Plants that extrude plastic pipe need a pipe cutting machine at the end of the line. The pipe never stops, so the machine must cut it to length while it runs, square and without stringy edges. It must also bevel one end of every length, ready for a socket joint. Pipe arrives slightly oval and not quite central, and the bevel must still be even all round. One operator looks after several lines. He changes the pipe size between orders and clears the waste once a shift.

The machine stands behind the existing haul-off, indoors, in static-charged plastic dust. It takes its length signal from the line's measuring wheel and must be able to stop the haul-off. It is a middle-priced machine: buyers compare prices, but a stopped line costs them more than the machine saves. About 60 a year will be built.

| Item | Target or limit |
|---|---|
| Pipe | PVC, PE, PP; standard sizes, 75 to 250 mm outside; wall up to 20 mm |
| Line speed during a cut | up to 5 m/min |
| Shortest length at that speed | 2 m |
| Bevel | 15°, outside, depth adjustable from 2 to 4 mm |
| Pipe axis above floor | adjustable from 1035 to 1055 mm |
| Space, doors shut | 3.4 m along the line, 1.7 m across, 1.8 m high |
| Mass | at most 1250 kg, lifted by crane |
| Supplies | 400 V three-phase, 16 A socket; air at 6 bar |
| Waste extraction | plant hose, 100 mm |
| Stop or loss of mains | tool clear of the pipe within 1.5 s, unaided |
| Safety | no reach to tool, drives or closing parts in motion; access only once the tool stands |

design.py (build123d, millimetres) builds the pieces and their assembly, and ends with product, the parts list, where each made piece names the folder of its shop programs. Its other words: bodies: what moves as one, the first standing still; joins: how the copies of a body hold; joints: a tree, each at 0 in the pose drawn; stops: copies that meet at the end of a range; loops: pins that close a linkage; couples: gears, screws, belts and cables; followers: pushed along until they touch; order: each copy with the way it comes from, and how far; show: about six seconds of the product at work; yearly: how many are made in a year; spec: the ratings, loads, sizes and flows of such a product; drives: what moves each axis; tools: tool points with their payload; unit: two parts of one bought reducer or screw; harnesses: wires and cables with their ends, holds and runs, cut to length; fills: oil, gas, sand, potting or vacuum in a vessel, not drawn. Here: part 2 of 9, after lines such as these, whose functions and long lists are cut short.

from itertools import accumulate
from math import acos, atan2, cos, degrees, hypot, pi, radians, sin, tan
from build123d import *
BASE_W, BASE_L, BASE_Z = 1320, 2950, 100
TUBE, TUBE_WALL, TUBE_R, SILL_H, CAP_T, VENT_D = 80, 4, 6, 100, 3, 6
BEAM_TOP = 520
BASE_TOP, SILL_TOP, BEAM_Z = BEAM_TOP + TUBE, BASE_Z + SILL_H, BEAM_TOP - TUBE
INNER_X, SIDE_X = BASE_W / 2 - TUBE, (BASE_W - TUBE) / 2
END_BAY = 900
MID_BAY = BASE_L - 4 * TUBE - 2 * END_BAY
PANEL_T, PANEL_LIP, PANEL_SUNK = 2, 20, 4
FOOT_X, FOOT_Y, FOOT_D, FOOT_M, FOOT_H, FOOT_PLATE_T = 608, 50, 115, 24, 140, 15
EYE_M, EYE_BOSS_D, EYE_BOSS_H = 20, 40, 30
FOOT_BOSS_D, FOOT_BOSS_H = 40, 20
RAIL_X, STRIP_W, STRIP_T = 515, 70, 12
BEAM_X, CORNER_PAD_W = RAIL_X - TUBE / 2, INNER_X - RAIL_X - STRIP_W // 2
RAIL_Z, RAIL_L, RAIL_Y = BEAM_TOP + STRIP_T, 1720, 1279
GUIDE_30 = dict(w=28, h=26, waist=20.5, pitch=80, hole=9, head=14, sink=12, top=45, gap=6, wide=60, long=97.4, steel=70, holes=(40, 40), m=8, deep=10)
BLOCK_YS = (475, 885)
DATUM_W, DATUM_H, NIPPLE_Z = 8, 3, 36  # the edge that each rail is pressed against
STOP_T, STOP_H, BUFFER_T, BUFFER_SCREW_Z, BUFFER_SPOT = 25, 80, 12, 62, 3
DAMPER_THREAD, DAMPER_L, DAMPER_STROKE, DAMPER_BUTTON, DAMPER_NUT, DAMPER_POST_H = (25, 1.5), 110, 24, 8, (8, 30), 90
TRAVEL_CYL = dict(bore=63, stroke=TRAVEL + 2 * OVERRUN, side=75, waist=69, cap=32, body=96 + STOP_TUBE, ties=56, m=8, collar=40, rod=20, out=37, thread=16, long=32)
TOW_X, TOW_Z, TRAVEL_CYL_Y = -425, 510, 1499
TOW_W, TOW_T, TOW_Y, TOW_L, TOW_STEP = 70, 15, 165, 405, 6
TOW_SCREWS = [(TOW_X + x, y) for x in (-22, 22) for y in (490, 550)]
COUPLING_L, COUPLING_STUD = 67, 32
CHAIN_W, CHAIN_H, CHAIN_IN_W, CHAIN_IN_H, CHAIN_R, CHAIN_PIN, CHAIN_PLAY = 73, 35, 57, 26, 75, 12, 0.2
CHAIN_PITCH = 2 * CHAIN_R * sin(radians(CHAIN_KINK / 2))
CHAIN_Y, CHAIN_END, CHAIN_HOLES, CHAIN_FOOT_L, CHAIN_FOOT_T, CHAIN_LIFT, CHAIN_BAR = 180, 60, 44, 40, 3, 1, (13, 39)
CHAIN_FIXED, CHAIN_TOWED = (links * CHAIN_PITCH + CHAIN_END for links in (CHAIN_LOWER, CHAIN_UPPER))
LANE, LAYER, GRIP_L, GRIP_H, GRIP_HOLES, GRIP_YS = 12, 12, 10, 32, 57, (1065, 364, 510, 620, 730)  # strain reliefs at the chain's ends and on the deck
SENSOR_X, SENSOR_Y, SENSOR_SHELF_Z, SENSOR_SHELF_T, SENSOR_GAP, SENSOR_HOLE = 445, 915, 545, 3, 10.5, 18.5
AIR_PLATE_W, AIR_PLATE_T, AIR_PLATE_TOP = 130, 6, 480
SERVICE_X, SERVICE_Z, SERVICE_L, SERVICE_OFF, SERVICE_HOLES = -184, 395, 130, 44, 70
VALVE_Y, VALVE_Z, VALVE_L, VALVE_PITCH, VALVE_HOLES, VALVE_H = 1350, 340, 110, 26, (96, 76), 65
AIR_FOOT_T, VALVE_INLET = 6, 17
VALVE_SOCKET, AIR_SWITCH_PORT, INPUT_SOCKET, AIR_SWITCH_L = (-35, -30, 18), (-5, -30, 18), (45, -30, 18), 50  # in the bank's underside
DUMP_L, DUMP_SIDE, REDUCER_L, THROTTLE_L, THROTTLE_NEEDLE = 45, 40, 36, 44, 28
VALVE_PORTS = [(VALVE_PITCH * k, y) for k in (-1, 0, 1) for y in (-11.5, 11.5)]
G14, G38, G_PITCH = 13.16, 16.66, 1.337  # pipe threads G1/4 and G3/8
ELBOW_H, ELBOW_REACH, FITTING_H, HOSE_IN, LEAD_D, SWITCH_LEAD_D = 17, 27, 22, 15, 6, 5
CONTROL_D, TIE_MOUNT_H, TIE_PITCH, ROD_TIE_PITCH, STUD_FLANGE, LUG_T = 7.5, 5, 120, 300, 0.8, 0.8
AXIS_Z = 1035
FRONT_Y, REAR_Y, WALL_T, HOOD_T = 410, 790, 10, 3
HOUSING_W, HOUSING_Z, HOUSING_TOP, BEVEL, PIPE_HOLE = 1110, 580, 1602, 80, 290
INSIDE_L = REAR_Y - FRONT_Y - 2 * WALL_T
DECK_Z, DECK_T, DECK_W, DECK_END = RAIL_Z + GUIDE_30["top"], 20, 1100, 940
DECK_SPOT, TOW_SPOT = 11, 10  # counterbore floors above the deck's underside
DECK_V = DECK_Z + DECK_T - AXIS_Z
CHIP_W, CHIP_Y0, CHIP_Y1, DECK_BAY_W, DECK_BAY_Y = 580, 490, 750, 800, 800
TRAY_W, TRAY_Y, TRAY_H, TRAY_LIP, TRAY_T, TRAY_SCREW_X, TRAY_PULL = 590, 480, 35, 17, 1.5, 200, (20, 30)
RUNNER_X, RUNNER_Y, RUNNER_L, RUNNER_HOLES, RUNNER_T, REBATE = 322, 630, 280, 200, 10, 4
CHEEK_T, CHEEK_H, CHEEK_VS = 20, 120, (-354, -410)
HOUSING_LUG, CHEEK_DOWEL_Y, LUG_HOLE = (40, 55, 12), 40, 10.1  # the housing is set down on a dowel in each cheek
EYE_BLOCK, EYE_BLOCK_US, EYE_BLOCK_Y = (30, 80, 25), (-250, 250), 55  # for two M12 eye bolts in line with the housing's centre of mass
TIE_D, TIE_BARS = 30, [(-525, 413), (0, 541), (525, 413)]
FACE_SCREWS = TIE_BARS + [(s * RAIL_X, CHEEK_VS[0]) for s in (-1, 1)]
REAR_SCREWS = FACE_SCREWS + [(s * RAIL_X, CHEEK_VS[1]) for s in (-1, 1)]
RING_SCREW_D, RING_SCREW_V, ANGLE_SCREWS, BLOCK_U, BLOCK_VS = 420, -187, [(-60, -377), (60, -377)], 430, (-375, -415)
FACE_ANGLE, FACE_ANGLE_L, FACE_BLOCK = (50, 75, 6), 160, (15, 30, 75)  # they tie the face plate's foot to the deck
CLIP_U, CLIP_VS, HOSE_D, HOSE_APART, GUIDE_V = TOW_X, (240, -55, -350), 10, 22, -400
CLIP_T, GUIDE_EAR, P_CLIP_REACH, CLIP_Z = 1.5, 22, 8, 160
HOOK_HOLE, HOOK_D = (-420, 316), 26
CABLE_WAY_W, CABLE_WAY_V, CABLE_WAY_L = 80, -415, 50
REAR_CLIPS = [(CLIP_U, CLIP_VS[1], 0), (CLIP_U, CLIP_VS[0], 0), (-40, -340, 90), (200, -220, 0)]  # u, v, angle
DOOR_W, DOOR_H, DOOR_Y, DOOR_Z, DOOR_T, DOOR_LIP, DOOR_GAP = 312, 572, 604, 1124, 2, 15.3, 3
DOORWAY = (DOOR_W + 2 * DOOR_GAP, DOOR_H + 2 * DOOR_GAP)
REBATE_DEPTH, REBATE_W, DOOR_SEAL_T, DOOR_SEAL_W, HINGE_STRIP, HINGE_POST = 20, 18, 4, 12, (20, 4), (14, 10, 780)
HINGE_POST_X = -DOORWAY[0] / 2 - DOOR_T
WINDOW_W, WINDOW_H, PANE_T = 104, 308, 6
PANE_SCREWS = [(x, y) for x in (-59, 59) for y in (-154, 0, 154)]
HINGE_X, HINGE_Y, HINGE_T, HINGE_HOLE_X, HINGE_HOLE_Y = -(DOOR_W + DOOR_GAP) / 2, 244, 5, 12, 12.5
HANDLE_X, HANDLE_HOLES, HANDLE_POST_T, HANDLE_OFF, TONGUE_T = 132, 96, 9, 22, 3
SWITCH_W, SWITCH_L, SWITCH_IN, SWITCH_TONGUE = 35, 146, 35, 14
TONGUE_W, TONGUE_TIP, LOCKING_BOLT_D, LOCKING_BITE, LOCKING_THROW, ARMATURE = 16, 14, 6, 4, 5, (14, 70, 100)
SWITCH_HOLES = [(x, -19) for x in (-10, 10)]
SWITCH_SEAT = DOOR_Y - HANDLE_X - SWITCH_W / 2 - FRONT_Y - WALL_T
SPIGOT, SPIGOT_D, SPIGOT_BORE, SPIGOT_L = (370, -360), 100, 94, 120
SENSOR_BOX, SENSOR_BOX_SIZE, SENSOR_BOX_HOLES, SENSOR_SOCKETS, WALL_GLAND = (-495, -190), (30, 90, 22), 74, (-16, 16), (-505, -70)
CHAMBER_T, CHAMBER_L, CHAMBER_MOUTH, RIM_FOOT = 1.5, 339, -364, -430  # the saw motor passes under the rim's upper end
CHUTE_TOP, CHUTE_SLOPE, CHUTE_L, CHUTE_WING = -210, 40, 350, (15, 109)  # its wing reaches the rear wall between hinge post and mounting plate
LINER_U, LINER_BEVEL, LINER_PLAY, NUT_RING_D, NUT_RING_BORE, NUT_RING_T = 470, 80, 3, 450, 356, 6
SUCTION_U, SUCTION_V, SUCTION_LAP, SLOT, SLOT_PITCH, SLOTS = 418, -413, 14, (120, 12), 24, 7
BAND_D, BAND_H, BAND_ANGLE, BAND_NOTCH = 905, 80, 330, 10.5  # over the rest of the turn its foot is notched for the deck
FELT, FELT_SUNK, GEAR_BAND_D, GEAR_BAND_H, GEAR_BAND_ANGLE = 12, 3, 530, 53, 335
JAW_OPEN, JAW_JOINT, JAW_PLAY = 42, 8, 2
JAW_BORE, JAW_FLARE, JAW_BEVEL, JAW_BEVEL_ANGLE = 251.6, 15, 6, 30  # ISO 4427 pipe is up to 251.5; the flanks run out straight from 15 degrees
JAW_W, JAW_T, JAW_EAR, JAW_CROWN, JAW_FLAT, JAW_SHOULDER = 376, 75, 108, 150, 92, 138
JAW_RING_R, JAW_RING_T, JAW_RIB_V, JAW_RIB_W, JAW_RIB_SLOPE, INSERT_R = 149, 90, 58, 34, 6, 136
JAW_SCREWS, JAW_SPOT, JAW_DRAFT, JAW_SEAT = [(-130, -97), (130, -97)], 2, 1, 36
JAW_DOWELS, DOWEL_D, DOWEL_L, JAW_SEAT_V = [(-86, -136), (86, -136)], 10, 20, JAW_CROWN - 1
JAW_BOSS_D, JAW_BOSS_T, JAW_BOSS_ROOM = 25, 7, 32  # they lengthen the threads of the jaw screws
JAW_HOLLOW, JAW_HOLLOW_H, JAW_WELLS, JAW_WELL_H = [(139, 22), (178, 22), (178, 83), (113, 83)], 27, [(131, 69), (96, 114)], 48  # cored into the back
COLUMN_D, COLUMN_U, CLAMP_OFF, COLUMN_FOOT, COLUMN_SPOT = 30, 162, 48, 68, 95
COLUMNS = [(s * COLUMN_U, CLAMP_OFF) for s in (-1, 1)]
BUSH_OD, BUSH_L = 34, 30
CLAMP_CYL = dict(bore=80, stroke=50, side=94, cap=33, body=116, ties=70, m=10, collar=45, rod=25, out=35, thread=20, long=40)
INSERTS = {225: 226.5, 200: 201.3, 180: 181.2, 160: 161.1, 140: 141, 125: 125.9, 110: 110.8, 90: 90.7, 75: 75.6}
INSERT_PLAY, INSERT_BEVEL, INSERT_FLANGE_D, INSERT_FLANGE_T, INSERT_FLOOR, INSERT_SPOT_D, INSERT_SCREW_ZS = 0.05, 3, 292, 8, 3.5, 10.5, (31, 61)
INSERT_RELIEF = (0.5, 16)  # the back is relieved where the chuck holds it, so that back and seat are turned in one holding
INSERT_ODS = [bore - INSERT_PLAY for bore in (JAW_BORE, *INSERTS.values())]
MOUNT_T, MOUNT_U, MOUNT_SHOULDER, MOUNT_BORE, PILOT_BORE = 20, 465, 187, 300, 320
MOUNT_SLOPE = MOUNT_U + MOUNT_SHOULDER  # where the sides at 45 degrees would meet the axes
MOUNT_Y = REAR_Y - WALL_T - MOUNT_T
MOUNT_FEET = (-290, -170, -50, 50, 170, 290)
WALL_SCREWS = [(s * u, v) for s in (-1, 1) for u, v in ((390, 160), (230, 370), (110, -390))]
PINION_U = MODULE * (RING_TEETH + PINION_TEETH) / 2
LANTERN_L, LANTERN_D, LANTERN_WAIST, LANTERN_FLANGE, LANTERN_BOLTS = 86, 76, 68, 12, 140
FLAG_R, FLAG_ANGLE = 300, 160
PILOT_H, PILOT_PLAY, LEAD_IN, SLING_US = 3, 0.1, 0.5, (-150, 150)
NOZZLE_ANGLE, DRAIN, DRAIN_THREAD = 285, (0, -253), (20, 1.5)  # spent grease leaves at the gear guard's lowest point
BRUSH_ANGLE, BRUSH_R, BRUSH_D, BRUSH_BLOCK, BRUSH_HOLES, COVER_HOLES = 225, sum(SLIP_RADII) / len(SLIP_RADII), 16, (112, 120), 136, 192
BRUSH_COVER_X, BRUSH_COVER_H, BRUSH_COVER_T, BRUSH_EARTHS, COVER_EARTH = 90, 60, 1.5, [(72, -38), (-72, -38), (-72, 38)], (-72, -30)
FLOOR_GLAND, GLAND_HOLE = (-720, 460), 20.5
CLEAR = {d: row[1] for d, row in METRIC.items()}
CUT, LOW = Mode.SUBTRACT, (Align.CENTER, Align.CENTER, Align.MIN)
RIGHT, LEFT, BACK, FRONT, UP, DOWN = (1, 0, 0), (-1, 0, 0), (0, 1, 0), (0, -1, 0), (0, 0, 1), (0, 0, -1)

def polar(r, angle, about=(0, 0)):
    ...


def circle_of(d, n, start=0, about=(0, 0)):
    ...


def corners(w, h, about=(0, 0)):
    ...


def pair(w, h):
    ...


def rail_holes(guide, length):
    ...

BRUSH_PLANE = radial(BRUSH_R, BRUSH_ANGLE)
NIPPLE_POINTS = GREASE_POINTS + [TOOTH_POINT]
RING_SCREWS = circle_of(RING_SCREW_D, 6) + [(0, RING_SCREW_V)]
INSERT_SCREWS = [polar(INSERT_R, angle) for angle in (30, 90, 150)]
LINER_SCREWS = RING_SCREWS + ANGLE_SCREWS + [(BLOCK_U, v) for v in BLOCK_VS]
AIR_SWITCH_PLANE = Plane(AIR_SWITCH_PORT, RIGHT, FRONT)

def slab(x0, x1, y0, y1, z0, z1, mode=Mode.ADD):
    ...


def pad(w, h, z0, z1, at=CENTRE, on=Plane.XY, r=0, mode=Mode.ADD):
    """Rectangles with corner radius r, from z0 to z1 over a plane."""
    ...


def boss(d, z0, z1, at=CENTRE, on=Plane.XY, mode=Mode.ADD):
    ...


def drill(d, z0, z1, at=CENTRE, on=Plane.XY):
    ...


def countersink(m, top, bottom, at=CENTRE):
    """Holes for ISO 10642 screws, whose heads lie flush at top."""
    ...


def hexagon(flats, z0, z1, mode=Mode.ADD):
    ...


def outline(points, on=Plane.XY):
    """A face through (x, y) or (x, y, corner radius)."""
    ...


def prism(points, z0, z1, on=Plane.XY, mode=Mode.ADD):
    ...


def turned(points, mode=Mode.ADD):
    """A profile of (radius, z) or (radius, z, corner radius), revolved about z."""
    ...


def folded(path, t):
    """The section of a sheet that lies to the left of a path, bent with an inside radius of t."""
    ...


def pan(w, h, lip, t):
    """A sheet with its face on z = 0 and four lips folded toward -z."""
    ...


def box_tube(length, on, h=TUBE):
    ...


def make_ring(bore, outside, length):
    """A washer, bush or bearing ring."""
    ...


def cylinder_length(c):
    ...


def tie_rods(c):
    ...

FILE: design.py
def make_cylinder_rod(c):
    with BuildPart() as rod:
        back = c["cap"] - cylinder_length(c)
        boss(c["bore"] - 0.1, back, back + c["body"] - 2 * c["cap"])
        boss(c["rod"], back, c["out"])
        boss(c["thread"], c["out"], c["out"] + c["long"])
    return rod.part


def make_elbow(thread, ring=0, throttle=False):
    with BuildPart() as elbow:  # the hose leaves toward +x
        outlet = [(0, ELBOW_H)]
        boss(thread, -8, 0)
        hexagon(19, 0, 6)
        turned([(0, 6), (9, 6), (9, ELBOW_H + 10, 4), (0, ELBOW_H + 10)])
        boss(17, 0, ELBOW_REACH - ring, outlet, Plane.YZ)
        drill(HOSE_D, ELBOW_REACH - HOSE_IN, ELBOW_REACH, outlet, Plane.YZ)
        drill(5, 0, ELBOW_REACH, outlet, Plane.YZ)
        drill(8, -8, ELBOW_H + 4)
        if ring:
            drill(13, ELBOW_REACH - 9, ELBOW_REACH, outlet, Plane.YZ)
        if throttle:
            adjuster(ELBOW_H + 7)
    return elbow.part


def make_release_ring():
    with BuildPart() as ring:
        boss(13, ELBOW_REACH - 9, ELBOW_REACH, [(0, ELBOW_H)], Plane.YZ)
        boss(18, ELBOW_REACH - 3, ELBOW_REACH, [(0, ELBOW_H)], Plane.YZ)
        drill(HOSE_D + 0.1, 0, ELBOW_REACH, [(0, ELBOW_H)], Plane.YZ)
    return ring.part


def make_fitting(thread, hose):
    with BuildPart() as fitting:
        boss(thread, -8, 0)
        hexagon(hose + 7, 0, 7)
        boss(hose + 6.5, 7, FITTING_H)
        drill(hose, FITTING_H - HOSE_IN, FITTING_H)
        drill(hose - 4, -8, FITTING_H)
    return fitting.part


def make_sensor():
    with BuildPart() as sensor:
        boss(18, -80, 0)
        boss(12, -95, -80)
    return sensor.part


# ======== Base
def make_side_sill():
    with BuildPart() as sill:
        box_tube(BASE_L - 2 * CAP_T, Plane.XZ, SILL_H)
        drill(FOOT_BOSS_D, -SILL_H / 2, 0, [(FOOT_X - SIDE_X, s * (BASE_L / 2 - FOOT_Y)) for s in (-1, 1)])
    return sill.part


def make_tube(length, on, h=TUBE):
    with BuildPart() as tube:
        box_tube(length, on, h)
        drill(VENT_D, 0, -h / 2, on=Plane.XZ if on == Plane.XY else Plane.XY)  # weld vent
    return tube.part


def make_top_beam():
    return make_tube(BASE_L - 2 * CAP_T, Plane.XZ)


def make_rail_beam():
    return make_tube(BASE_L - 2 * TUBE, Plane.XZ)


def make_end_sill():
    return make_tube(2 * INNER_X, Plane.YZ, SILL_H)


def make_cross_member():
    return make_tube(2 * INNER_X, Plane.YZ)


def make_post():
    return make_tube(BEAM_TOP - SILL_TOP, Plane.XY)


def make_beam_post():
    return make_tube(BEAM_Z - BASE_Z - TUBE, Plane.XY)


def make_end_beam():
    with BuildPart() as beam:
        box_tube(2 * INNER_X, Plane.YZ)
        drill(EYE_BOSS_D, 0, TUBE / 2, pair(2 * RAIL_X, 0))
    return beam.part


def make_beam_cap(h=TUBE):
    with BuildPart() as cap:
        pad(TUBE, h, 0, CAP_T, r=TUBE_R)
    return cap.part


def make_sill_cap():
    return make_beam_cap(SILL_H)


def make_foot_plate():
    with BuildPart() as plate:
        pad(80, 70, 0, FOOT_PLATE_T, r=8)
        drill(FOOT_M, 0, FOOT_PLATE_T)
    return plate.part


def make_foot_boss():
    return make_ring(FOOT_M, FOOT_BOSS_D, FOOT_BOSS_H)  # tapped together with the foot plate, after welding


def make_foot():
    with BuildPart() as foot:
        turned([(0, 0), (FOOT_D / 2, 0), (FOOT_D / 2, 8, 3), (41, 11, 4), (24, 34, 4), (0, 34)])
        drill(10, 0, 12, circle_of(FOOT_D - 18, 4, 45))
        boss(40, 34, 56)
        hexagon(36, 56, 68)
        boss(FOOT_M, 68, FOOT_H)
    return foot.part


def make_eye_boss():
    return make_ring(EYE_M, EYE_BOSS_D, EYE_BOSS_H)


def make_corner_pad():
    with BuildPart() as filler:  # it carries the rail strip's end across to the top beam
        pad(CORNER_PAD_W, TUBE, 0, STRIP_T)
    return filler.part


def make_lifting_eye():
    with BuildPart() as eye:  # DIN 580
        turned([(0, -30), (EYE_M / 2, -30), (EYE_M / 2, 0), (20, 0), (20, 6), (13, 14), (0, 14)])
        with Locations(Location((0, 0, 36.5), (90, 0, 0))):
            Torus(28, 8)
    return eye.part


def make_rail_strip():
    with BuildPart() as strip:  # both beds, their edges and holes are milled in one set-up on the welded, stress-relieved base
        pad(STRIP_W, BASE_L, 0, STRIP_T)
        pad(DATUM_W, RAIL_L, STRIP_T, STRIP_T + DATUM_H, [((GUIDE_30["w"] + DATUM_W) / 2, RAIL_Y - BASE_L / 2)])
        drill(EYE_M, 0, STRIP_T, pair(0, BASE_L - TUBE))
        drill(8, 0, STRIP_T, [(0, RAIL_Y - BASE_L / 2 + y) for y, _ in rail_holes(GUIDE_30, RAIL_L)])  # rail bed 30
    return strip.part


def make_side_panel(length=END_BAY, height=BEAM_TOP - SILL_TOP, glands=()):
    with BuildPart() as panel:
        pan(length, height, PANEL_LIP, PANEL_T)
        if glands:
            drill(GLAND_HOLE, -PANEL_T, 0, glands)
    return panel.part


def make_middle_panel():
    return make_side_panel(MID_BAY)


def make_end_panel():
    return make_side_panel(2 * INNER_X, BEAM_Z - SILL_TOP)


def stop_outline(height=STOP_H):
    x = STRIP_W / 2
    return [(-x, 0), (x, 0), (x, height, 10), (-x, height, 10)]


def make_end_stop():
    with BuildPart() as stop:
        prism(stop_outline(), -STOP_T, 0)
        drill(6, -STOP_T, 0, [(0, BUFFER_SCREW_Z)])
    return stop.part


def make_buffer():
    with BuildPart() as buffer:
        prism(stop_outline(), 0, BUFFER_T)
        drill(CLEAR[6], 0, BUFFER_T, [(0, BUFFER_SCREW_Z)])
        drill(13, BUFFER_SPOT, BUFFER_T, [(0, BUFFER_SCREW_Z)])
    return buffer.part


def make_damper_post():
    with BuildPart() as post:
        prism(stop_outline(DAMPER_POST_H), -STOP_T, 0)
        drill(DAMPER_THREAD[0], -STOP_T, 0, [(0, BUFFER_SCREW_Z)])
    return post.part


def make_damper_case():
    with BuildPart() as case:  # z = 0 is the housing's face at home; 660 kg at 250 mm/s and the cylinder's push bring 32 J
        mouth, piston = -DAMPER_BUTTON - 1, -3 * DAMPER_STROKE
        boss(DAMPER_THREAD[0], mouth - DAMPER_L, mouth)
        chamfer(case.edges().filter_by(GeomType.CIRCLE), 1)
        drill(8.1, piston, mouth)
        drill(18.1, piston - 11, piston + DAMPER_STROKE)
    return case.part


def make_damper_rod():
    with BuildPart() as rod:
        piston = -3 * DAMPER_STROKE
        boss(22, -DAMPER_BUTTON, 0)
        boss(8, piston, 0)
        boss(18, piston - 10, piston)
    return rod.part


def make_cylinder_bracket():
    with BuildPart() as bracket:
        c = TRAVEL_CYL
        slab(-BEAM_X - TOW_X, 45, BEAM_Z + TUBE_R - TOW_Z, 42, 0, TOW_T)
        drill(c["collar"] + 0.5, 0, TOW_T)
        pad(c["collar"] + 0.5, 50, 0, TOW_T, [(0, 25)], mode=CUT)
        drill(CLEAR[c["m"]], 0, TOW_T, tie_rods(c))
    return bracket.part


def make_cylinder_rest():
    with BuildPart() as rest:
        slab(-40, 40, -55, 0, -8, 0)
    return rest.part


def make_floating_coupling():
    with BuildPart() as coupling:
        boss(16, -COUPLING_STUD, 0)
        hexagon(27, 0, 8)
        boss(45, 8, 40)
        hexagon(27, 40, COUPLING_L)
        drill(16, COUPLING_L - 24, COUPLING_L)
    return coupling.part


def make_chain_tray():
    with BuildPart() as tray:
        wall = -BEAM_X - TOW_X
        prism(folded([(wall, 52), (wall, -PANEL_T), (45, -PANEL_T), (45, 14)], PANEL_T), CHAIN_Y - GRIP_YS[0] - 13, 60, Plane.XZ)
        drill(CLEAR[6], -PANEL_T, 0, [(x, CHAIN_FIXED) for x, _ in pair(CHAIN_HOLES, 0)])
        drill(CLEAR[5], -PANEL_T, 0, [(x, GRIP_YS[0] - CHAIN_Y) for x, _ in pair(GRIP_HOLES, 0)])
    return tray.part


def chain_cheeks(y0, y1, outer=None, inner=None):
    """Both side plates from y0 to y1; at the pins, only their outer or their inner half is left."""
    r, lap = CHAIN_H / 2, (CHAIN_W + CHAIN_IN_W) / 4
    slab(-CHAIN_W / 2, CHAIN_W / 2, y0, y1, -r, r)
    for y, x0, x1 in ((outer, 0, lap + CHAIN_PLAY / 2), (inner, lap - CHAIN_PLAY / 2, CHAIN_W)):
        if y is not None:
            boss(CHAIN_H, -CHAIN_W / 2, CHAIN_W / 2, [(y, 0)], Plane.YZ)
            for s in (-1, 1):
                drill(CHAIN_H + 2 * CHAIN_PLAY, s * x0, s * x1, [(y, 0)], Plane.YZ)
                slab(s * x0, s * x1, y - 0.6 * r, y + 0.6 * r, -r, r, CUT)
            drill(CHAIN_PIN + CHAIN_PLAY * (y == inner), -CHAIN_W, CHAIN_W, [(y, 0)], Plane.YZ)
    slab(-CHAIN_IN_W / 2, CHAIN_IN_W / 2, y0 - r, y1 + r, -r, r, CUT)


def make_chain_link():
    with BuildPart() as link:  # it turns about x, runs along +y and bends toward +z
        chain_cheeks(0, CHAIN_PITCH, outer=0, inner=CHAIN_PITCH)
        for s in (-1, 1):
            slab(-CHAIN_IN_W / 2, CHAIN_IN_W / 2, *CHAIN_BAR, s * CHAIN_IN_H / 2, s * CHAIN_H / 2)
    return link.part


def make_chain_end(way):
    with BuildPart() as end:  # from its pin, the fixed bracket runs toward -y and the towed one toward +y
        chain_cheeks(*sorted((0, way * (CHAIN_END + CHAIN_FOOT_L / 2))), **{"outer" if way > 0 else "inner": 0})
        pad(CHAIN_IN_W, CHAIN_FOOT_L, *sorted((way * CHAIN_H / 2, way * (CHAIN_H / 2 - CHAIN_FOOT_T))), [(0, way * CHAIN_END)])
        if way > 0:  # its sole lifts the links off the tow arm
            pad(CHAIN_W, CHAIN_FOOT_L, CHAIN_H / 2, CHAIN_H / 2 + CHAIN_LIFT, [(0, CHAIN_END)])
        drill(CLEAR[6], -CHAIN_H, CHAIN_H, [(x, way * CHAIN_END) for x, _ in pair(CHAIN_HOLES, 0)])
    return end.part


def make_chain_pin():
    with BuildPart() as pin:  # z = 0 is the chain's middle
        boss(CHAIN_PIN, CHAIN_IN_W / 2, CHAIN_W / 2)
        pad(6, 1.5, CHAIN_W / 2 - 1.5, CHAIN_W / 2, mode=CUT)
    return pin.part


def make_sensor_bracket():
    with BuildPart() as bracket:
        wall = BEAM_X - SENSOR_X
        prism(folded([(wall, -75), (wall, 0), (-20, 0)], SENSOR_SHELF_T), -20, 20, Plane.XZ)
        drill(SENSOR_HOLE, -SENSOR_SHELF_T, 0)  # sensor bracket M18
    return bracket.part


# ======== Air
def hanger(height, holes):
    pad(AIR_PLATE_W, height + 55, -AIR_PLATE_T, 0, [(0, (height - 55) / 2)], r=8)
    drill(6, -AIR_PLATE_T, 0, holes)


def make_air_plate():
    with BuildPart() as plate:
        hanger(AIR_PLATE_TOP - SERVICE_Z, pair(0, SERVICE_HOLES))
    return plate.part


def make_valve_plate():
    with BuildPart() as plate:
        hanger(AIR_PLATE_TOP - VALVE_Z, pair(*VALVE_HOLES))
    return plate.part


def make_service_unit():
    with BuildPart() as unit:  # back on z = 0, y up, inlet at +x
        regulator, oiler = [(36, SERVICE_OFF)], [(-36, SERVICE_OFF)]
        pad(18, SERVICE_HOLES + 18, 0, AIR_FOOT_T)
        pad(18, 44, 0, SERVICE_OFF + 22)
        pad(58, 46, SERVICE_OFF - 29, SERVICE_OFF + 29, pair(72, 0), r=4)
        boss(50, 23, 115, regulator + oiler, Plane.XZ)  # bowls
        boss(12, 115, 130, regulator, Plane.XZ)  # drain
        boss(50, -50, -23, regulator, Plane.XZ)
        boss(40, -100, -50, regulator, Plane.XZ)  # knob
        boss(26, -102, -23, oiler, Plane.XZ)  # drip dome
        for top in unit.edges().filter_by(GeomType.CIRCLE).group_by(Axis.Y)[-2:]:
            fillet(top, 5)
        boss(42, SERVICE_OFF + 29, SERVICE_OFF + 50, [(36, 0)])  # gauge
        drill(CLEAR[6], 0, AIR_FOOT_T, pair(0, SERVICE_HOLES))
        drill(10, -SERVICE_L / 2, SERVICE_L / 2, [(0, SERVICE_OFF)], Plane.YZ)
        for s in (-1, 1):
            drill(G38, s * SERVICE_L / 2, s * (SERVICE_L / 2 - 12), [(0, SERVICE_OFF)], Plane.YZ)
    return unit.part


def make_dump_valve():
    with BuildPart() as valve:  # the air flows along z, the knob stands at +x
        boss(G38, -10, 0)
        pad(DUMP_SIDE, DUMP_SIDE, 0, DUMP_L, r=4)
        boss(16, -DUMP_SIDE / 2 - 24, 0, [(0, DUMP_L / 2)], Plane.XZ)  # silencer
        drill(10, -10, DUMP_L)
        drill(G38, DUMP_L - 10, DUMP_L)
        drill(16.1, -10, DUMP_SIDE / 2, [(0, DUMP_L / 2)], Plane.YZ)
    return valve.part


def make_dump_knob():
    with BuildPart() as knob:
        boss(16, -10, DUMP_SIDE / 2)
        boss(36, DUMP_SIDE / 2, DUMP_SIDE / 2 + 8)
        pad(44, 10, DUMP_SIDE / 2 + 1, DUMP_SIDE / 2 + 24, r=3)
        drill(10, -8, 8, on=Plane.YZ)
        drill(7, -5, 5, [(12, DUMP_SIDE / 2 + 16)], Plane.XZ)  # for a padlock
    return knob.part


def make_assist_regulator():
    with BuildPart() as regulator:  # its stem is pushed into a fitting, without turning; the air flows along z, the knob hangs at -y
        boss(HOSE_D, -HOSE_IN, 0)
        pad(22, 22, 0, REDUCER_L, r=3)
        boss(18, 0, 34, [(0, REDUCER_L / 2)], Plane.XZ)
        boss(22, 34, 50, [(0, REDUCER_L / 2)], Plane.XZ)
        drill(6, -HOSE_IN, REDUCER_L)
        drill(HOSE_D, REDUCER_L - HOSE_IN, REDUCER_L)
    return regulator.part


def make_return_throttle():
    with BuildPart() as throttle:  # ahead of the regulator it passes 65 normal l/min whatever the load, so the carriage can't lunge when its cylinder is empty
        boss(G14, -8, 0)
        hexagon(17, 0, 7)
        boss(16.5, 7, THROTTLE_L)
        boss(12, -20, 0, [(0, THROTTLE_NEEDLE)], Plane.XZ)
        boss(8, -34, -20, [(0, THROTTLE_NEEDLE)], Plane.XZ)  # needle
        drill(HOSE_D, THROTTLE_L - HOSE_IN, THROTTLE_L)
        drill(6, -8, THROTTLE_L)
    return throttle.part


def make_pressure_switch():
    with BuildPart() as switch:  # it opens below 4.5 bar
        boss(G14, -10, 0)
        hexagon(17, 0, 10)
        boss(20, 10, AIR_SWITCH_L - 10)
        boss(12, 0, AIR_SWITCH_L)  # M12 socket
        drill(3, -10, 0)
    return switch.part


def make_valve_bank():
    with BuildPart() as bank:  # back on z = 0, y up, supply at -x
        valves = [(VALVE_PITCH * k, 0) for k in (-1, 0, 1)]
        pad(VALVE_L, 92, 0, AIR_FOOT_T)
        pad(VALVE_L, 60, AIR_FOOT_T, 30)
        pad(22, 67, 30, VALVE_H, valves)
        pad(22, 45, 33, VALVE_H + 20, [(x, s * 56) for x, _ in valves for s in (-1, 1)], r=3)  # two coils a valve, wired to a socket in the underside
        boss(14, VALVE_L / 2, VALVE_L / 2 + 22, [(-18, VALVE_INLET), (18, VALVE_INLET)], Plane.YZ)  # throttling silencers
        drill(G38, -VALVE_L / 2, 12 - VALVE_L / 2, [(0, VALVE_INLET)], Plane.YZ)
        drill(G14, VALVE_H - 10, VALVE_H, VALVE_PORTS)
        drill(G14, -12, 0, on=AIR_SWITCH_PLANE)
        drill(CLEAR[6], 0, AIR_FOOT_T, pair(*VALVE_HOLES))
    return bank.part


def make_air_coupler():
    with BuildPart() as coupler:
        side = [(6, HOSE_IN), (6, 0), (10, 0), (10, 3), (8, 3), (8, 5), (11, 5), (11, 19), (8, 22)]
        turned([(3.5, HOSE_IN), *side, *[(r, 50 - z) for r, z in side[::-1]], (3.5, 50 - HOSE_IN)])
    return coupler.part


def clip_eye(d):
    return P_CLIP_REACH + d / 2, 0, CLIP_T + d / 2


def make_p_clip(d):
    with BuildPart() as clip:  # the hose or lead runs along y
        x, _, z = clip_eye(d)
        slab(-7, x, -6, 6, 0, CLIP_T)
        boss(d + 2 * CLIP_T, -6, 6, [(x, z)], Plane.XZ)
        drill(d, -6, 6, [(x, z)], Plane.XZ)
        drill(7, 0, CLIP_T)
    return clip.part


def lane(k, layer):
    return LANE * (k - 1.5), (CHAIN_H + layer * LAYER) / 2


def make_cable_grip(inner):
    with BuildPart() as grip:  # the control cables lie at both sides of the chain's inner layer
        thin = [lane(k, inner) for k in (0, 3)]
        pad(GRIP_HOLES + 11, GRIP_L, 0, GRIP_H, r=2)
        drill(CONTROL_D, -GRIP_L, GRIP_L, thin, Plane.XZ)
        drill(HOSE_D, -GRIP_L, GRIP_L, [lane(k, s) for k in range(4) for s in (-1, 1) if lane(k, s) not in thin], Plane.XZ)
        drill(CLEAR[5], 0, GRIP_H, pair(GRIP_HOLES, 0))
    return grip.part


# ======== Carriage and housing
def make_deck():
    with BuildPart() as deck:  # y runs from the housing's face
        on = Plane((0, -FRONT_Y, 0))
        blocks = [p for s in (-1, 1) for y in BLOCK_YS for p in corners(*GUIDE_30["holes"], (s * RAIL_X, y))]
        feet = [(x, MOUNT_Y + MOUNT_T / 2) for x in MOUNT_FEET]
        side = [(DECK_W / 2, FRONT_Y + WALL_T), (DECK_W / 2, DECK_END, 10), (DECK_BAY_W / 2, DECK_END, 10), (DECK_BAY_W / 2, DECK_BAY_Y, 20)]
        prism(side + [(-x, *rest) for x, *rest in side[::-1]], 0, DECK_T, on)
        pad(CHIP_W, CHIP_Y1 - CHIP_Y0, 0, DECK_T, [(0, (CHIP_Y0 + CHIP_Y1) / 2)], on, 15, CUT)
        pad(CABLE_WAY_W, 2 * CABLE_WAY_L, 0, DECK_T, [(TOW_X, FRONT_Y + WALL_T)], on, 10, CUT)
        drill(5, 0, DECK_T, [(TOW_X + x, y) for y in GRIP_YS[2:] for x, _ in pair(GRIP_HOLES, 0)], on)
        drill(CLEAR[8], 0, DECK_T, blocks, on)
        drill(14, DECK_SPOT, DECK_T, blocks, on)
        drill(CLEAR[10], 0, DECK_T, TOW_SCREWS + feet, on)
        drill(18, TOW_SPOT, DECK_T, TOW_SCREWS, on)
        drill(18, 0, DECK_SPOT, feet, on)
        drill(5, 0, DECK_T, corners(2 * RUNNER_X, RUNNER_HOLES, (0, RUNNER_Y)), on)
        drill(12, 0, DECK_T, [(SENSOR_X, SENSOR_Y)], on)
        drill(6, FRONT_Y - DECK_BAY_Y, FRONT_Y - DECK_BAY_Y + 16, [(s * TRAY_SCREW_X, DECK_T / 2) for s in (-1, 1)], Plane.XZ)
    return deck.part


def make_cheek():
    with BuildPart() as cheek:
        pad(CHEEK_T, INSIDE_L, 0, CHEEK_H)
        drill(6, INSIDE_L / 2 - 20, INSIDE_L / 2, [(0, CHEEK_VS[0] - DECK_V)], Plane.XZ)
        drill(8, -INSIDE_L / 2, 26 - INSIDE_L / 2, [(0, v - DECK_V) for v in CHEEK_VS], Plane.XZ)
        drill(DOWEL_D, CHEEK_H - DOWEL_L / 2 - 3, CHEEK_H, [(0, CHEEK_DOWEL_Y - INSIDE_L / 2)])
        with Locations((0, CHEEK_DOWEL_Y - INSIDE_L / 2, CHEEK_H - DOWEL_L / 2 - 6)):
            Cone(0, DOWEL_D / 2, 3, align=LOW, mode=CUT)  # the drill's point
    return cheek.part


def make_housing_lug():
    with BuildPart() as lug:  # tacked to the face plate while it lies on its dowel, with the front clamp centred
        width, length, t = HOUSING_LUG
        slab(-width / 2, width / 2, 0, length, 0, t)
        drill(LUG_HOLE, 0, t, [(0, CHEEK_DOWEL_Y)])
    return lug.part


def make_eye_block():
    with BuildPart() as block:  # in the corner of face plate and hood
        width, length, t = EYE_BLOCK
        slab(-width / 2, width / 2, 0, length, -t, 0)
        drill(12, -t, 0, [(0, EYE_BLOCK_Y)])
    return block.part


def make_face_angle():
    with BuildPart() as angle:
        foot, height, t = FACE_ANGLE
        prism([(0, 0), (foot, 0), (foot, t), (t, t), (t, height), (0, height)], -FACE_ANGLE_L / 2, FACE_ANGLE_L / 2, Plane.YZ)
        drill(5, -t, 0, [(u, v - DECK_V) for u, v in ANGLE_SCREWS], Plane.XZ)
    return angle.part


def make_face_block():
    with BuildPart() as block:
        width, depth, height = FACE_BLOCK
        slab(-width / 2, width / 2, 0, depth, 0, height)
        drill(5, -14, 0, [(0, v - DECK_V) for v in BLOCK_VS], Plane.XZ)
    return block.part


def make_tow_arm():
    with BuildPart() as arm:
        slab(-TOW_W / 2, TOW_W / 2, 0, TOW_L, -TOW_T, 0)
        slab(-TOW_W / 2, TOW_W / 2, 0, CHAIN_Y - TOW_Y, -TOW_STEP, 0, CUT)  # room for the chain's bend
        drill(10, -TOW_T, 0, [(x - TOW_X, y - TOW_Y) for x, y in TOW_SCREWS])
        drill(5, -TOW_T, 0, [(x, GRIP_YS[1] - TOW_Y) for x, _ in pair(GRIP_HOLES, 0)])
        drill(6, -TOW_T, 0, [(x, CHAIN_Y + CHAIN_TOWED - TOW_Y) for x, _ in pair(CHAIN_HOLES, 0)])
    return arm.part


def make_tow_lug():
    with BuildPart() as lug:
        x, top = TOW_W / 2, DECK_Z - TOW_T - TOW_Z
        prism([(-x, -25, 15), (x, -25, 15), (x, top), (-x, top)], -TOW_T, 0)
        drill(CLEAR[16], -TOW_T, 0)
    return lug.part


def make_tray_runner():
    with BuildPart() as runner:
        slab(-23, 9, -RUNNER_L / 2, RUNNER_L / 2, -RUNNER_T, 0)
        slab(-23, -8, -RUNNER_L / 2, RUNNER_L / 2, -REBATE, 0, CUT)
        countersink(5, -RUNNER_T, 0, pair(0, RUNNER_HOLES))
    return runner.part


def make_chip_tray():
    with BuildPart() as tray:  # the edge of the deck's rear bay is y = 0, the deck's underside z = 0
        x, top, front, bend = TRAY_W / 2, -REBATE, TRAY_Y - DECK_BAY_Y, 2 * TRAY_T
        across = [(-x - TRAY_LIP, top), (-x, top), (-x, -TRAY_H), (x, -TRAY_H), (x, top), (x + TRAY_LIP, top)]
        prism(folded(across, TRAY_T), bend - TRAY_T, -front - bend, Plane.XZ)
        prism(folded([(front, top), (front, -TRAY_H), (TRAY_T, -TRAY_H), (TRAY_T, TRAY_PULL[1]), TRAY_PULL], TRAY_T), bend - x, x - bend, Plane.YZ)  # with a lip to pull it by
        drill(CLEAR[6], -TRAY_T, 0, [(s * TRAY_SCREW_X, DECK_T / 2) for s in (-1, 1)], Plane.XZ)
    return tray.part


def housing_outline(inset, foot, *radius):
    u, top, bevel = HOUSING_W / 2 - inset, HOUSING_TOP - AXIS_Z - inset, BEVEL - inset * (1 - tan(radians(22.5)))
    side = [(u, foot), (u, top - bevel, *radius), (u - bevel, top, *radius)]
    return side + [(-x, *rest) for x, *rest in side[::-1]]


def cable_way(thickness, height):
    slab(TOW_X - CABLE_WAY_W / 2, TOW_X + CABLE_WAY_W / 2, -AXIS_Z, height, 0, thickness, CUT)


def make_face_plate():
    with BuildPart() as plate:
        prism(housing_outline(HOOD_T, HOUSING_Z - AXIS_Z, HOOD_T), 0, WALL_T)
        drill(PIPE_HOLE, 0, WALL_T)
        drill(HOOK_D, 0, WALL_T, [HOOK_HOLE])
        drill(12, 0, WALL_T, JAW_SCREWS)
        drill(DOWEL_D, 0, WALL_T, JAW_DOWELS)
        drill(5, 0, WALL_T, [(CLIP_U, v) for v in CLIP_VS] + [(CLIP_U - GUIDE_EAR, GUIDE_V)])
        countersink(6, WALL_T, 0, FACE_SCREWS)
        countersink(5, WALL_T, 0, LINER_SCREWS)
        cable_way(WALL_T, CABLE_WAY_V)
    return plate.part


def make_rear_wall():
    with BuildPart() as wall:
        prism(housing_outline(HOOD_T + 0.5, DECK_V, HOOD_T), 0, WALL_T)
        drill(PIPE_HOLE, 0, WALL_T)
        drill(LANTERN_BOLTS + 25, 0, WALL_T, [(PINION_U, 0)])
        drill(SPIGOT_BORE, 0, WALL_T, [SPIGOT])
        drill(45, 0, WALL_T, [polar(FLAG_R, FLAG_ANGLE)])
        pad(BRUSH_BLOCK[0] + 6, BRUSH_HOLES + 22, 0, WALL_T, on=BRUSH_PLANE, r=6, mode=CUT)
        drill(5, 0, WALL_T, [*pair(0, COVER_HOLES), *[(x, -y) for x, y in BRUSH_EARTHS]], BRUSH_PLANE)
        drill(12, 0, WALL_T, JAW_SCREWS)
        drill(DOWEL_D, 0, WALL_T, JAW_DOWELS)
        drill(CLEAR[10], 0, WALL_T, WALL_SCREWS)
        drill(5, 0, WALL_T, [clip[:2] for clip in REAR_CLIPS])
        drill(4, 0, WALL_T, pair(0, SENSOR_BOX_HOLES), Plane(SENSOR_BOX))
        drill(20, 0, WALL_T, [WALL_GLAND])
        drill(28, 0, WALL_T, NIPPLE_POINTS)
        drill(36, 0, WALL_T, [DRAIN])
        countersink(8, 0, WALL_T, REAR_SCREWS)
        cable_way(WALL_T, DECK_V + CHAIN_H)
    return wall.part


def make_hood():
    with BuildPart() as hood:  # its front edge is z = 0
        side = Plane((-HOUSING_W / 2, DOOR_Z - AXIS_Z, FRONT_Y - DOOR_Y), UP, LEFT)
        prism(folded(housing_outline(0, HOUSING_Z - AXIS_Z), HOOD_T), FRONT_Y - REAR_Y, 0)
        pad(*DOORWAY, -HOOD_T, 0, on=side, r=3, mode=CUT)
        drill(CLEAR[4], -HOOD_T, 0, hinge_holes(-1), side)
        drill(CLEAR[12], AXIS_Z - HOUSING_TOP, 0, [(u, -WALL_T - EYE_BLOCK_Y) for u in EYE_BLOCK_US], Plane.XZ)
    return hood.part

def make_jaw_boss():
    return make_ring(12, JAW_BOSS_D, JAW_BOSS_T)  # tapped together with its wall, after welding


def make_tie_bar():
    with BuildPart() as bar:
        boss(TIE_D, 0, INSIDE_L)
        chamfer(bar.edges().filter_by(GeomType.CIRCLE), 1)
        drill(8, 0, 26)
        drill(6, INSIDE_L - 20, INSIDE_L)
    return bar.part


def make_dust_spigot():
    return make_ring(SPIGOT_BORE, SPIGOT_D, SPIGOT_L)


def hinge_holes(side):
    return [(HINGE_X + side * HINGE_HOLE_X, i * HINGE_Y + j * HINGE_HOLE_Y) for i in (-1, 1) for j in (-1, 1)]


def make_head_door():
    with BuildPart() as door:
        pan(DOOR_W, DOOR_H, DOOR_LIP, DOOR_T)
        pad(WINDOW_W, WINDOW_H, -DOOR_T, 0, r=10, mode=CUT)
        drill(CLEAR[4], -DOOR_T, 0, PANE_SCREWS)
        drill(CLEAR[4], -DOOR_T, 0, hinge_holes(1))
        drill(CLEAR[5], -DOOR_T, 0, [(HANDLE_X, y) for _, y in pair(0, HANDLE_HOLES)])
    return door.part


def make_hinge_strip():
    with BuildPart() as strip:  # it backs the door's hinge edge and takes the screws
        (width, t), edge, end = HINGE_STRIP, 2 * DOOR_T - DOOR_W / 2, DOOR_H / 2 - 2 * DOOR_T
        slab(edge, edge + width, -end, end, -t, 0)
        drill(4, -t, 0, hinge_holes(1))
    return strip.part


def make_hinge_post():
    with BuildPart() as post:  # it stiffens the narrow strip of hood, and takes the hinges' screws
        width, depth, length = HINGE_POST
        slab(HINGE_POST_X - width, HINGE_POST_X, -length / 2, length / 2, -depth, 0)
        drill(4, -depth, 0, hinge_holes(-1))
    return post.part


def make_door_frame():
    with BuildPart() as frame:  # a rebate behind the doorway; its lips stand on the hood
        w, h = (size + 2 * DOOR_T for size in DOORWAY)
        pan(w, h, REBATE_DEPTH - HOOD_T, DOOR_T)
        pad(w - 2 * REBATE_W, h - 2 * REBATE_W, -DOOR_T, 0, r=6, mode=CUT)
    return frame.part


def make_door_seal():
    with BuildPart() as seal:  # open-cell foam against dust; the door's lips sink a third into it
        w, h = (size - 2 * DOOR_T for size in DOORWAY)
        pad(w, h, 0, DOOR_SEAL_T)
        pad(w - 2 * DOOR_SEAL_W, h - 2 * DOOR_SEAL_W, 0, DOOR_SEAL_T, r=6, mode=CUT)
    return seal.part


def make_window():
    with BuildPart() as pane:
        pad(WINDOW_W + 32, WINDOW_H + 32, -PANE_T, 0, r=6)
        drill(5, -PANE_T, 0, PANE_SCREWS)
    return pane.part


def make_hinge_leaf(side):
    with BuildPart() as leaf:  # the pin runs along y; the leaf at -x carries it
        axis = [(0, HINGE_T)]
        pad(17, 40, 0, HINGE_T, [(side * 13.7, 0)], r=2)
        for y0, y1 in ((-20, -10.1), (10.1, 20)) if side < 0 else ((-10, 10),):
            boss(9.6, y0, y1, axis, Plane.XZ)
            slab(0, side * 8, y0, y1, 0.5, HINGE_T)
        boss(4, -20, 20, axis, Plane.XZ) if side < 0 else drill(4.1, -20, 20, axis, Plane.XZ)
        countersink(4, HINGE_T, 0, [(side * HINGE_HOLE_X, s * HINGE_HOLE_Y) for s in (-1, 1)])
    return leaf.part


def make_handle_post():
    with BuildPart() as post:
        pad(16, HANDLE_POST_T, 0, HANDLE_OFF + 6, r=2)
        drill(5, 0, 12)
        pad(10, 6, -HANDLE_POST_T, HANDLE_POST_T, [(0, HANDLE_OFF)], Plane.XZ, mode=CUT)
    return post.part


def make_handle_bar():
    with BuildPart() as bar:
        grip, whole = ((HANDLE_HOLES + s * HANDLE_POST_T) / 2 for s in (-1, 1))
        pad(16, 12, -grip, grip, [(0, HANDLE_OFF)], Plane.XZ, 4)
        pad(10, 6, -whole, whole, [(0, HANDLE_OFF)], Plane.XZ)
    return bar.part


def make_door_stop():
    with BuildPart() as stop:  # it backs the rebate and carries the interlock
        back = SWITCH_W / 2 + SWITCH_IN - REBATE_DEPTH
        slab(-SWITCH_W / 2, back, -40, 0, -SWITCH_SEAT, 0)
        drill(4, -14, 0, SWITCH_HOLES)
    return stop.part


def make_door_switch():
    with BuildPart() as switch:  # the tongue enters from +x, and the bolt from -y
        axis, (d, near, far) = [(0, SWITCH_W / 2)], ARMATURE
        slab(-SWITCH_W / 2, SWITCH_W / 2, SWITCH_TONGUE - SWITCH_L, SWITCH_TONGUE, 0, SWITCH_W)
        pad(TONGUE_W + 2, TONGUE_W + 2, -TONGUE_TIP - 1, SWITCH_W / 2, axis, Plane.YZ, mode=CUT)
        drill(LOCKING_BOLT_D + 0.1, 0, near, axis, Plane.XZ)
        drill(d + 0.1, near, far + LOCKING_THROW, axis, Plane.XZ)
        drill(4.3, 0, SWITCH_W, SWITCH_HOLES)
    return switch.part


def make_locking_bolt():
    with BuildPart() as bolt:
        axis = [(0, SWITCH_W / 2)]
        boss(*ARMATURE, axis, Plane.XZ)
        boss(LOCKING_BOLT_D, TONGUE_W / 2 - LOCKING_BITE, ARMATURE[1], axis, Plane.XZ)
    return bolt.part


def make_door_tongue():
    with BuildPart() as tongue:  # its ramp pushes the bolt down, and the bolt springs into its notch
        edge, bolt, notch = TONGUE_W / 2, DOOR_T - SWITCH_IN - SWITCH_W / 2, LOCKING_BOLT_D + 1
        floor, tip = LOCKING_BITE + 0.5 - edge, bolt - TONGUE_TIP
        pad(14, HANDLE_HOLES + 16, -TONGUE_T, 0, r=3)
        prism([(edge, -TONGUE_T), (-edge, -TONGUE_T), (-edge, bolt - notch), (floor, tip), (edge, tip)], -TONGUE_T / 2, TONGUE_T / 2, Plane.YZ)
        slab(-TONGUE_T, TONGUE_T, -TONGUE_W, floor, bolt - notch / 2, bolt + notch / 2, CUT)
        drill(CLEAR[5], -TONGUE_T, 0, pair(0, HANDLE_HOLES))
    return tongue.part


def make_sensor_box():
    with BuildPart() as box:  # its cable leaves toward -y
        w, h, depth = SENSOR_BOX_SIZE
        pad(w, h, 0, depth - 4, r=5)
        boss(15, 0, depth, [(0, y) for y in SENSOR_SOCKETS])  # M12 sockets
        drill(CLEAR[4], 0, depth, pair(0, SENSOR_BOX_HOLES))
    return box.part


def make_hose_clip(d=HOSE_D):
    with BuildPart() as clip:  # a twin saddle
        hoses = [(x, d / 2) for x, _ in pair(HOSE_APART, 0)]
        pad(HOSE_APART, 14, 0, CLIP_T)
        pad(d + 2, 14, 0, d / 2, pair(HOSE_APART, 0))
        boss(d + 2, -7, 7, hoses, Plane.XZ)
        drill(d, -7, 7, hoses, Plane.XZ)
        pad(d, 14, 0, d / 2, pair(HOSE_APART, 0), mode=CUT)
        pad(3 * HOSE_APART, 14, -2, 0, mode=CUT)
        drill(CLEAR[5], 0, CLIP_T)
    return clip.part


def make_hose_guide():
    with BuildPart() as guide:
        pad(30, 19, -9, 9, [(0, 7.5)], Plane.XZ, 8)
        slab(-GUIDE_EAR - 7, 0, -9, 9, 0, CLIP_T)
        pad(26, 20, -9, 9, [(0, 5)], Plane.XZ, 6, CUT)
        slab(-15, 15, -9, 9, -2, 0, CUT)
        drill(CLEAR[5], 0, CLIP_T, [(-GUIDE_EAR, 0)])
    return guide.part


# ======== Chip chamber: z = 0 is the face plate's inside
def make_chamber_liner():
    with BuildPart() as liner:
        u, knee, edge = LINER_U, MOUNT_SLOPE + LINER_PLAY + 2, BLOCK_U - FACE_BLOCK[0] / 2 - CHAMBER_T
        top = [(u, u - knee), (u, u - LINER_BEVEL), (u - LINER_BEVEL, u)]
        prism([(-knee - DECK_V, DECK_V), (edge, DECK_V), (edge, edge - knee), *top, *[(-x, v) for x, v in top[::-1]]], -CHAMBER_T, 0)
        drill(NUT_RING_D, -CHAMBER_T, 0)
        pad(FACE_ANGLE_L + 2 * LINER_PLAY, 2 * (FACE_ANGLE[1] + LINER_PLAY), -CHAMBER_T, 0, [(0, DECK_V)], r=LINER_PLAY, mode=CUT)
    return liner.part


def make_nut_ring():
    with BuildPart() as ring:
        boss(NUT_RING_D, -NUT_RING_T, 0)
        drill(NUT_RING_BORE, -NUT_RING_T, 0)
        drill(5, -NUT_RING_T, 0, RING_SCREWS)
    return ring.part


def make_chamber_rim():
    with BuildPart() as rim:  # it is open toward the door, and over the chip tray
        u, shoulder, ledge = MOUNT_U, MOUNT_SHOULDER, MOUNT_T / 2 - INSIDE_L
        way = [(CHAMBER_MOUTH, MOUNT_SLOPE + CHAMBER_MOUTH), (-shoulder, u), (shoulder, u), (u, shoulder), (u, -shoulder), (MOUNT_SLOPE + RIM_FOOT, RIM_FOOT)]
        prism(folded(way, CHAMBER_T), -CHAMBER_L, -CHAMBER_T)
        slab(SLING_US[0] - 20, SLING_US[1] + 20, u, u + CHAMBER_T, -CHAMBER_L - MOUNT_T, -CHAMBER_L)  # lies on the mounting plate
        drill(CLEAR[12], -u - CHAMBER_T, -u, [(x, ledge + 0.5) for x in SLING_US], Plane.XZ)
        with BuildSketch(Plane((MOUNT_SLOPE / 2, -MOUNT_SLOPE / 2, -INSIDE_L / 2), UP, (1, -1, 0))):  # the extractor draws at the blade's plane
            with GridLocations(0, SLOT_PITCH, 1, SLOTS):
                SlotOverall(*SLOT)
        extrude(amount=2 * CHAMBER_T, both=True, mode=CUT)
    return rim.part


def make_chip_chute():
    with BuildPart() as chute:  # x runs downhill, from the hood under the door's sill over the cables to the tray
        (near, far), rear = CHUTE_WING, INSIDE_L - 1
        prism([(0, 0), (CHUTE_L, 0), (CHUTE_L, CHAMBER_L), (far, CHAMBER_L), (far, rear), (near, rear), (near, CHAMBER_L + 5), (0, CHAMBER_L + 5)], 0, HOOD_T)
    return chute.part


def make_suction_duct():
    with BuildPart() as duct:  # it leads from the rim's slots to the dust spigot
        u, v, lap, slope = SUCTION_U, SUCTION_V, SUCTION_LAP, MOUNT_SLOPE + CHAMBER_T / sin(radians(45))
        way = [(u + lap, u + lap - slope), (u, u - slope), (u, v), (v + slope, v), (v + slope - lap, v - lap)]
        prism(folded(way, CHAMBER_T), -CHAMBER_L, -CHAMBER_T)
    return duct.part


def rolled_band(d, z0, z1, angle=360, start=0):
    """A hoop of sheet; start is measured from -x."""
    r = d / 2
    revolve(outline([(-r, z0), (CHAMBER_T - r, z0), (CHAMBER_T - r, z1), (-r, z1)], Plane.XZ.rotated((0, 0, start))), Axis.Z, angle)


def make_ring_guard():
    with BuildPart() as guard:  # with the felt on the disc's rim it shuts the slip rings off from fingers and chips
        rolled_band(BAND_D, BAND_NOTCH, BAND_H)
        rolled_band(BAND_D, 0, BAND_NOTCH, BAND_ANGLE, 180 - BAND_ANGLE / 2)
    return guard.part


def make_rim_felt():
    outside = BAND_D - 2 * CHAMBER_T
    return make_ring(outside - 2 * FELT, outside, FELT)  # the disc's rim presses it in by 1


def make_gear_guard():
    with BuildPart() as guard:  # it keeps the teeth's grease from the slip rings, and ends at the pinion guard
        rolled_band(GEAR_BAND_D, 0, GEAR_BAND_H, GEAR_BAND_ANGLE)
    return guard.part


def make_gear_felt():
    return make_ring(GEAR_BAND_D, GEAR_BAND_D + 2 * FELT, FELT)  # it seals gear guard and pinion guard to the disc's back, which presses it in by 1


# ======== Clamps: the jaw's crown is toward +y, the housing's wall z = 0
def jaw_casting(back):
    side = [(JAW_W / 2, 0), (JAW_W / 2, JAW_EAR, 4), (JAW_SHOULDER, JAW_EAR, 6), (JAW_FLAT, JAW_CROWN, 6)]
    ears = outline(side + [(-x, *rest) for x, *rest in side[::-1]], Plane.XY.offset(JAW_RING_T))
    turned([(0, back), (JAW_W, back), (JAW_W, JAW_T), (JAW_RING_R, JAW_T), (JAW_RING_R - 3, JAW_RING_T), (0, JAW_RING_T)])
    for s in (-1, 1):  # ribs fall from the ring to the ears
        with BuildSketch(Plane((s * (JAW_W / 2 - 4), JAW_RIB_V, JAW_T)).rotated((0, s * JAW_RIB_SLOPE, 0))) as rib:
            Rectangle(140, JAW_RIB_W - 6)
        extrude(rib.sketch, -8, taper=-50)
    fillet(faces().filter_by(GeomType.CONE).edges().filter_by_position(Axis.Z, JAW_T - 1, JAW_RING_T - 1), 3)
    extrude(ears, JAW_RING_T - back, dir=DOWN, taper=-JAW_DRAFT, mode=Mode.INTERSECT)


def jaw_core(back):
    """The hollows in the back of both ears."""
    with BuildPart(mode=Mode.PRIVATE) as core:
        extrude(outline([(x, y, 8) for x, y in JAW_HOLLOW], Plane.XY.offset(JAW_HOLLOW_H)), JAW_HOLLOW_H - back, dir=DOWN, taper=-2)
        fillet(core.edges().group_by(Axis.Z)[-1], 4)
        with BuildSketch(Plane.XY.offset(JAW_WELL_H)):
            with Locations(*JAW_WELLS):
                Circle(9)
        extrude(amount=back - JAW_WELL_H, taper=-2)
        fillet(core.edges().group_by(Axis.Z)[-1], 4)
        mirror(about=Plane.YZ)
    return core.part


def jaw_body(back):
    jaw_casting(back)
    add(jaw_core(back), mode=CUT)
    slab(-JAW_W, JAW_W, -JAW_W, JAW_JOINT, 0, JAW_RING_T, CUT)
    seat, mouth = JAW_BORE / 2, JAW_BORE / 2 + JAW_BEVEL * tan(radians(JAW_BEVEL_ANGLE))
    section = [(0, back), (mouth, back), (seat, back + JAW_BEVEL), (seat, JAW_RING_T - JAW_BEVEL), (mouth, JAW_RING_T), (0, JAW_RING_T)]
    turned(section, CUT)  # the bevels lead the pipe's end in
    for s in (-1, 1):  # the flare keeps an oval pipe from wedging
        prism(section, 0, s * seat, Plane.XZ.rotated((0, 0, 90 - s * (90 - JAW_FLARE))), CUT)
    drill(8, JAW_RING_T - 18, JAW_RING_T, INSERT_SCREWS)  # for the flange of the largest reducing insert


def make_lower_jaw():
    with BuildPart() as jaw:
        screws = [(u, -v) for u, v in JAW_SCREWS]
        jaw_body(0)
        drill(DOWEL_D, 0, DOWEL_L - WALL_T + 3, [(u, -v) for u, v in JAW_DOWELS])
        drill(CLEAR[12], 0, JAW_T, screws)
        drill(20, JAW_T - JAW_SPOT, JAW_RING_T, screws)
        drill(COLUMN_D, -COLUMN_FOOT, 0, COLUMNS, Plane.XZ)
        drill(CLEAR[12], -COLUMN_SPOT, 0, COLUMNS, Plane.XZ)
        drill(20, -JAW_EAR - 2, -COLUMN_SPOT, COLUMNS, Plane.XZ)
    return jaw.part


def make_upper_jaw():
    with BuildPart() as jaw:
        jaw_body(JAW_PLAY)
        drill(JAW_SEAT, -JAW_CROWN - 2, -JAW_SEAT_V, [(0, CLAMP_OFF)], Plane.XZ)
        drill(BUSH_OD, -JAW_EAR - 2, 0, COLUMNS, Plane.XZ)
        drill(CLAMP_CYL["thread"], -JAW_CROWN, 0, [(0, CLAMP_OFF)], Plane.XZ)
    return jaw.part


def insert_section(pipe):
    """Radius and z round a reducing insert; the largest has the flange that is screwed to the jaw."""
    k = list(INSERTS).index(pipe)
    seat, back, top = INSERTS[pipe] / 2, INSERT_ODS[k] / 2, JAW_RING_T + INSERT_FLANGE_T * (k == 0)
    mouth = seat + INSERT_BEVEL * tan(radians(JAW_BEVEL_ANGLE))
    rim, step = (back - INSERT_RELIEF[0], top - INSERT_RELIEF[1]) if k else (INSERT_FLANGE_D / 2, JAW_RING_T)
    return [(seat, JAW_PLAY + INSERT_BEVEL), (mouth, JAW_PLAY), (back, JAW_PLAY), (back, step), (rim, step), (rim, top), (mouth, top), (seat, top - INSERT_BEVEL)]
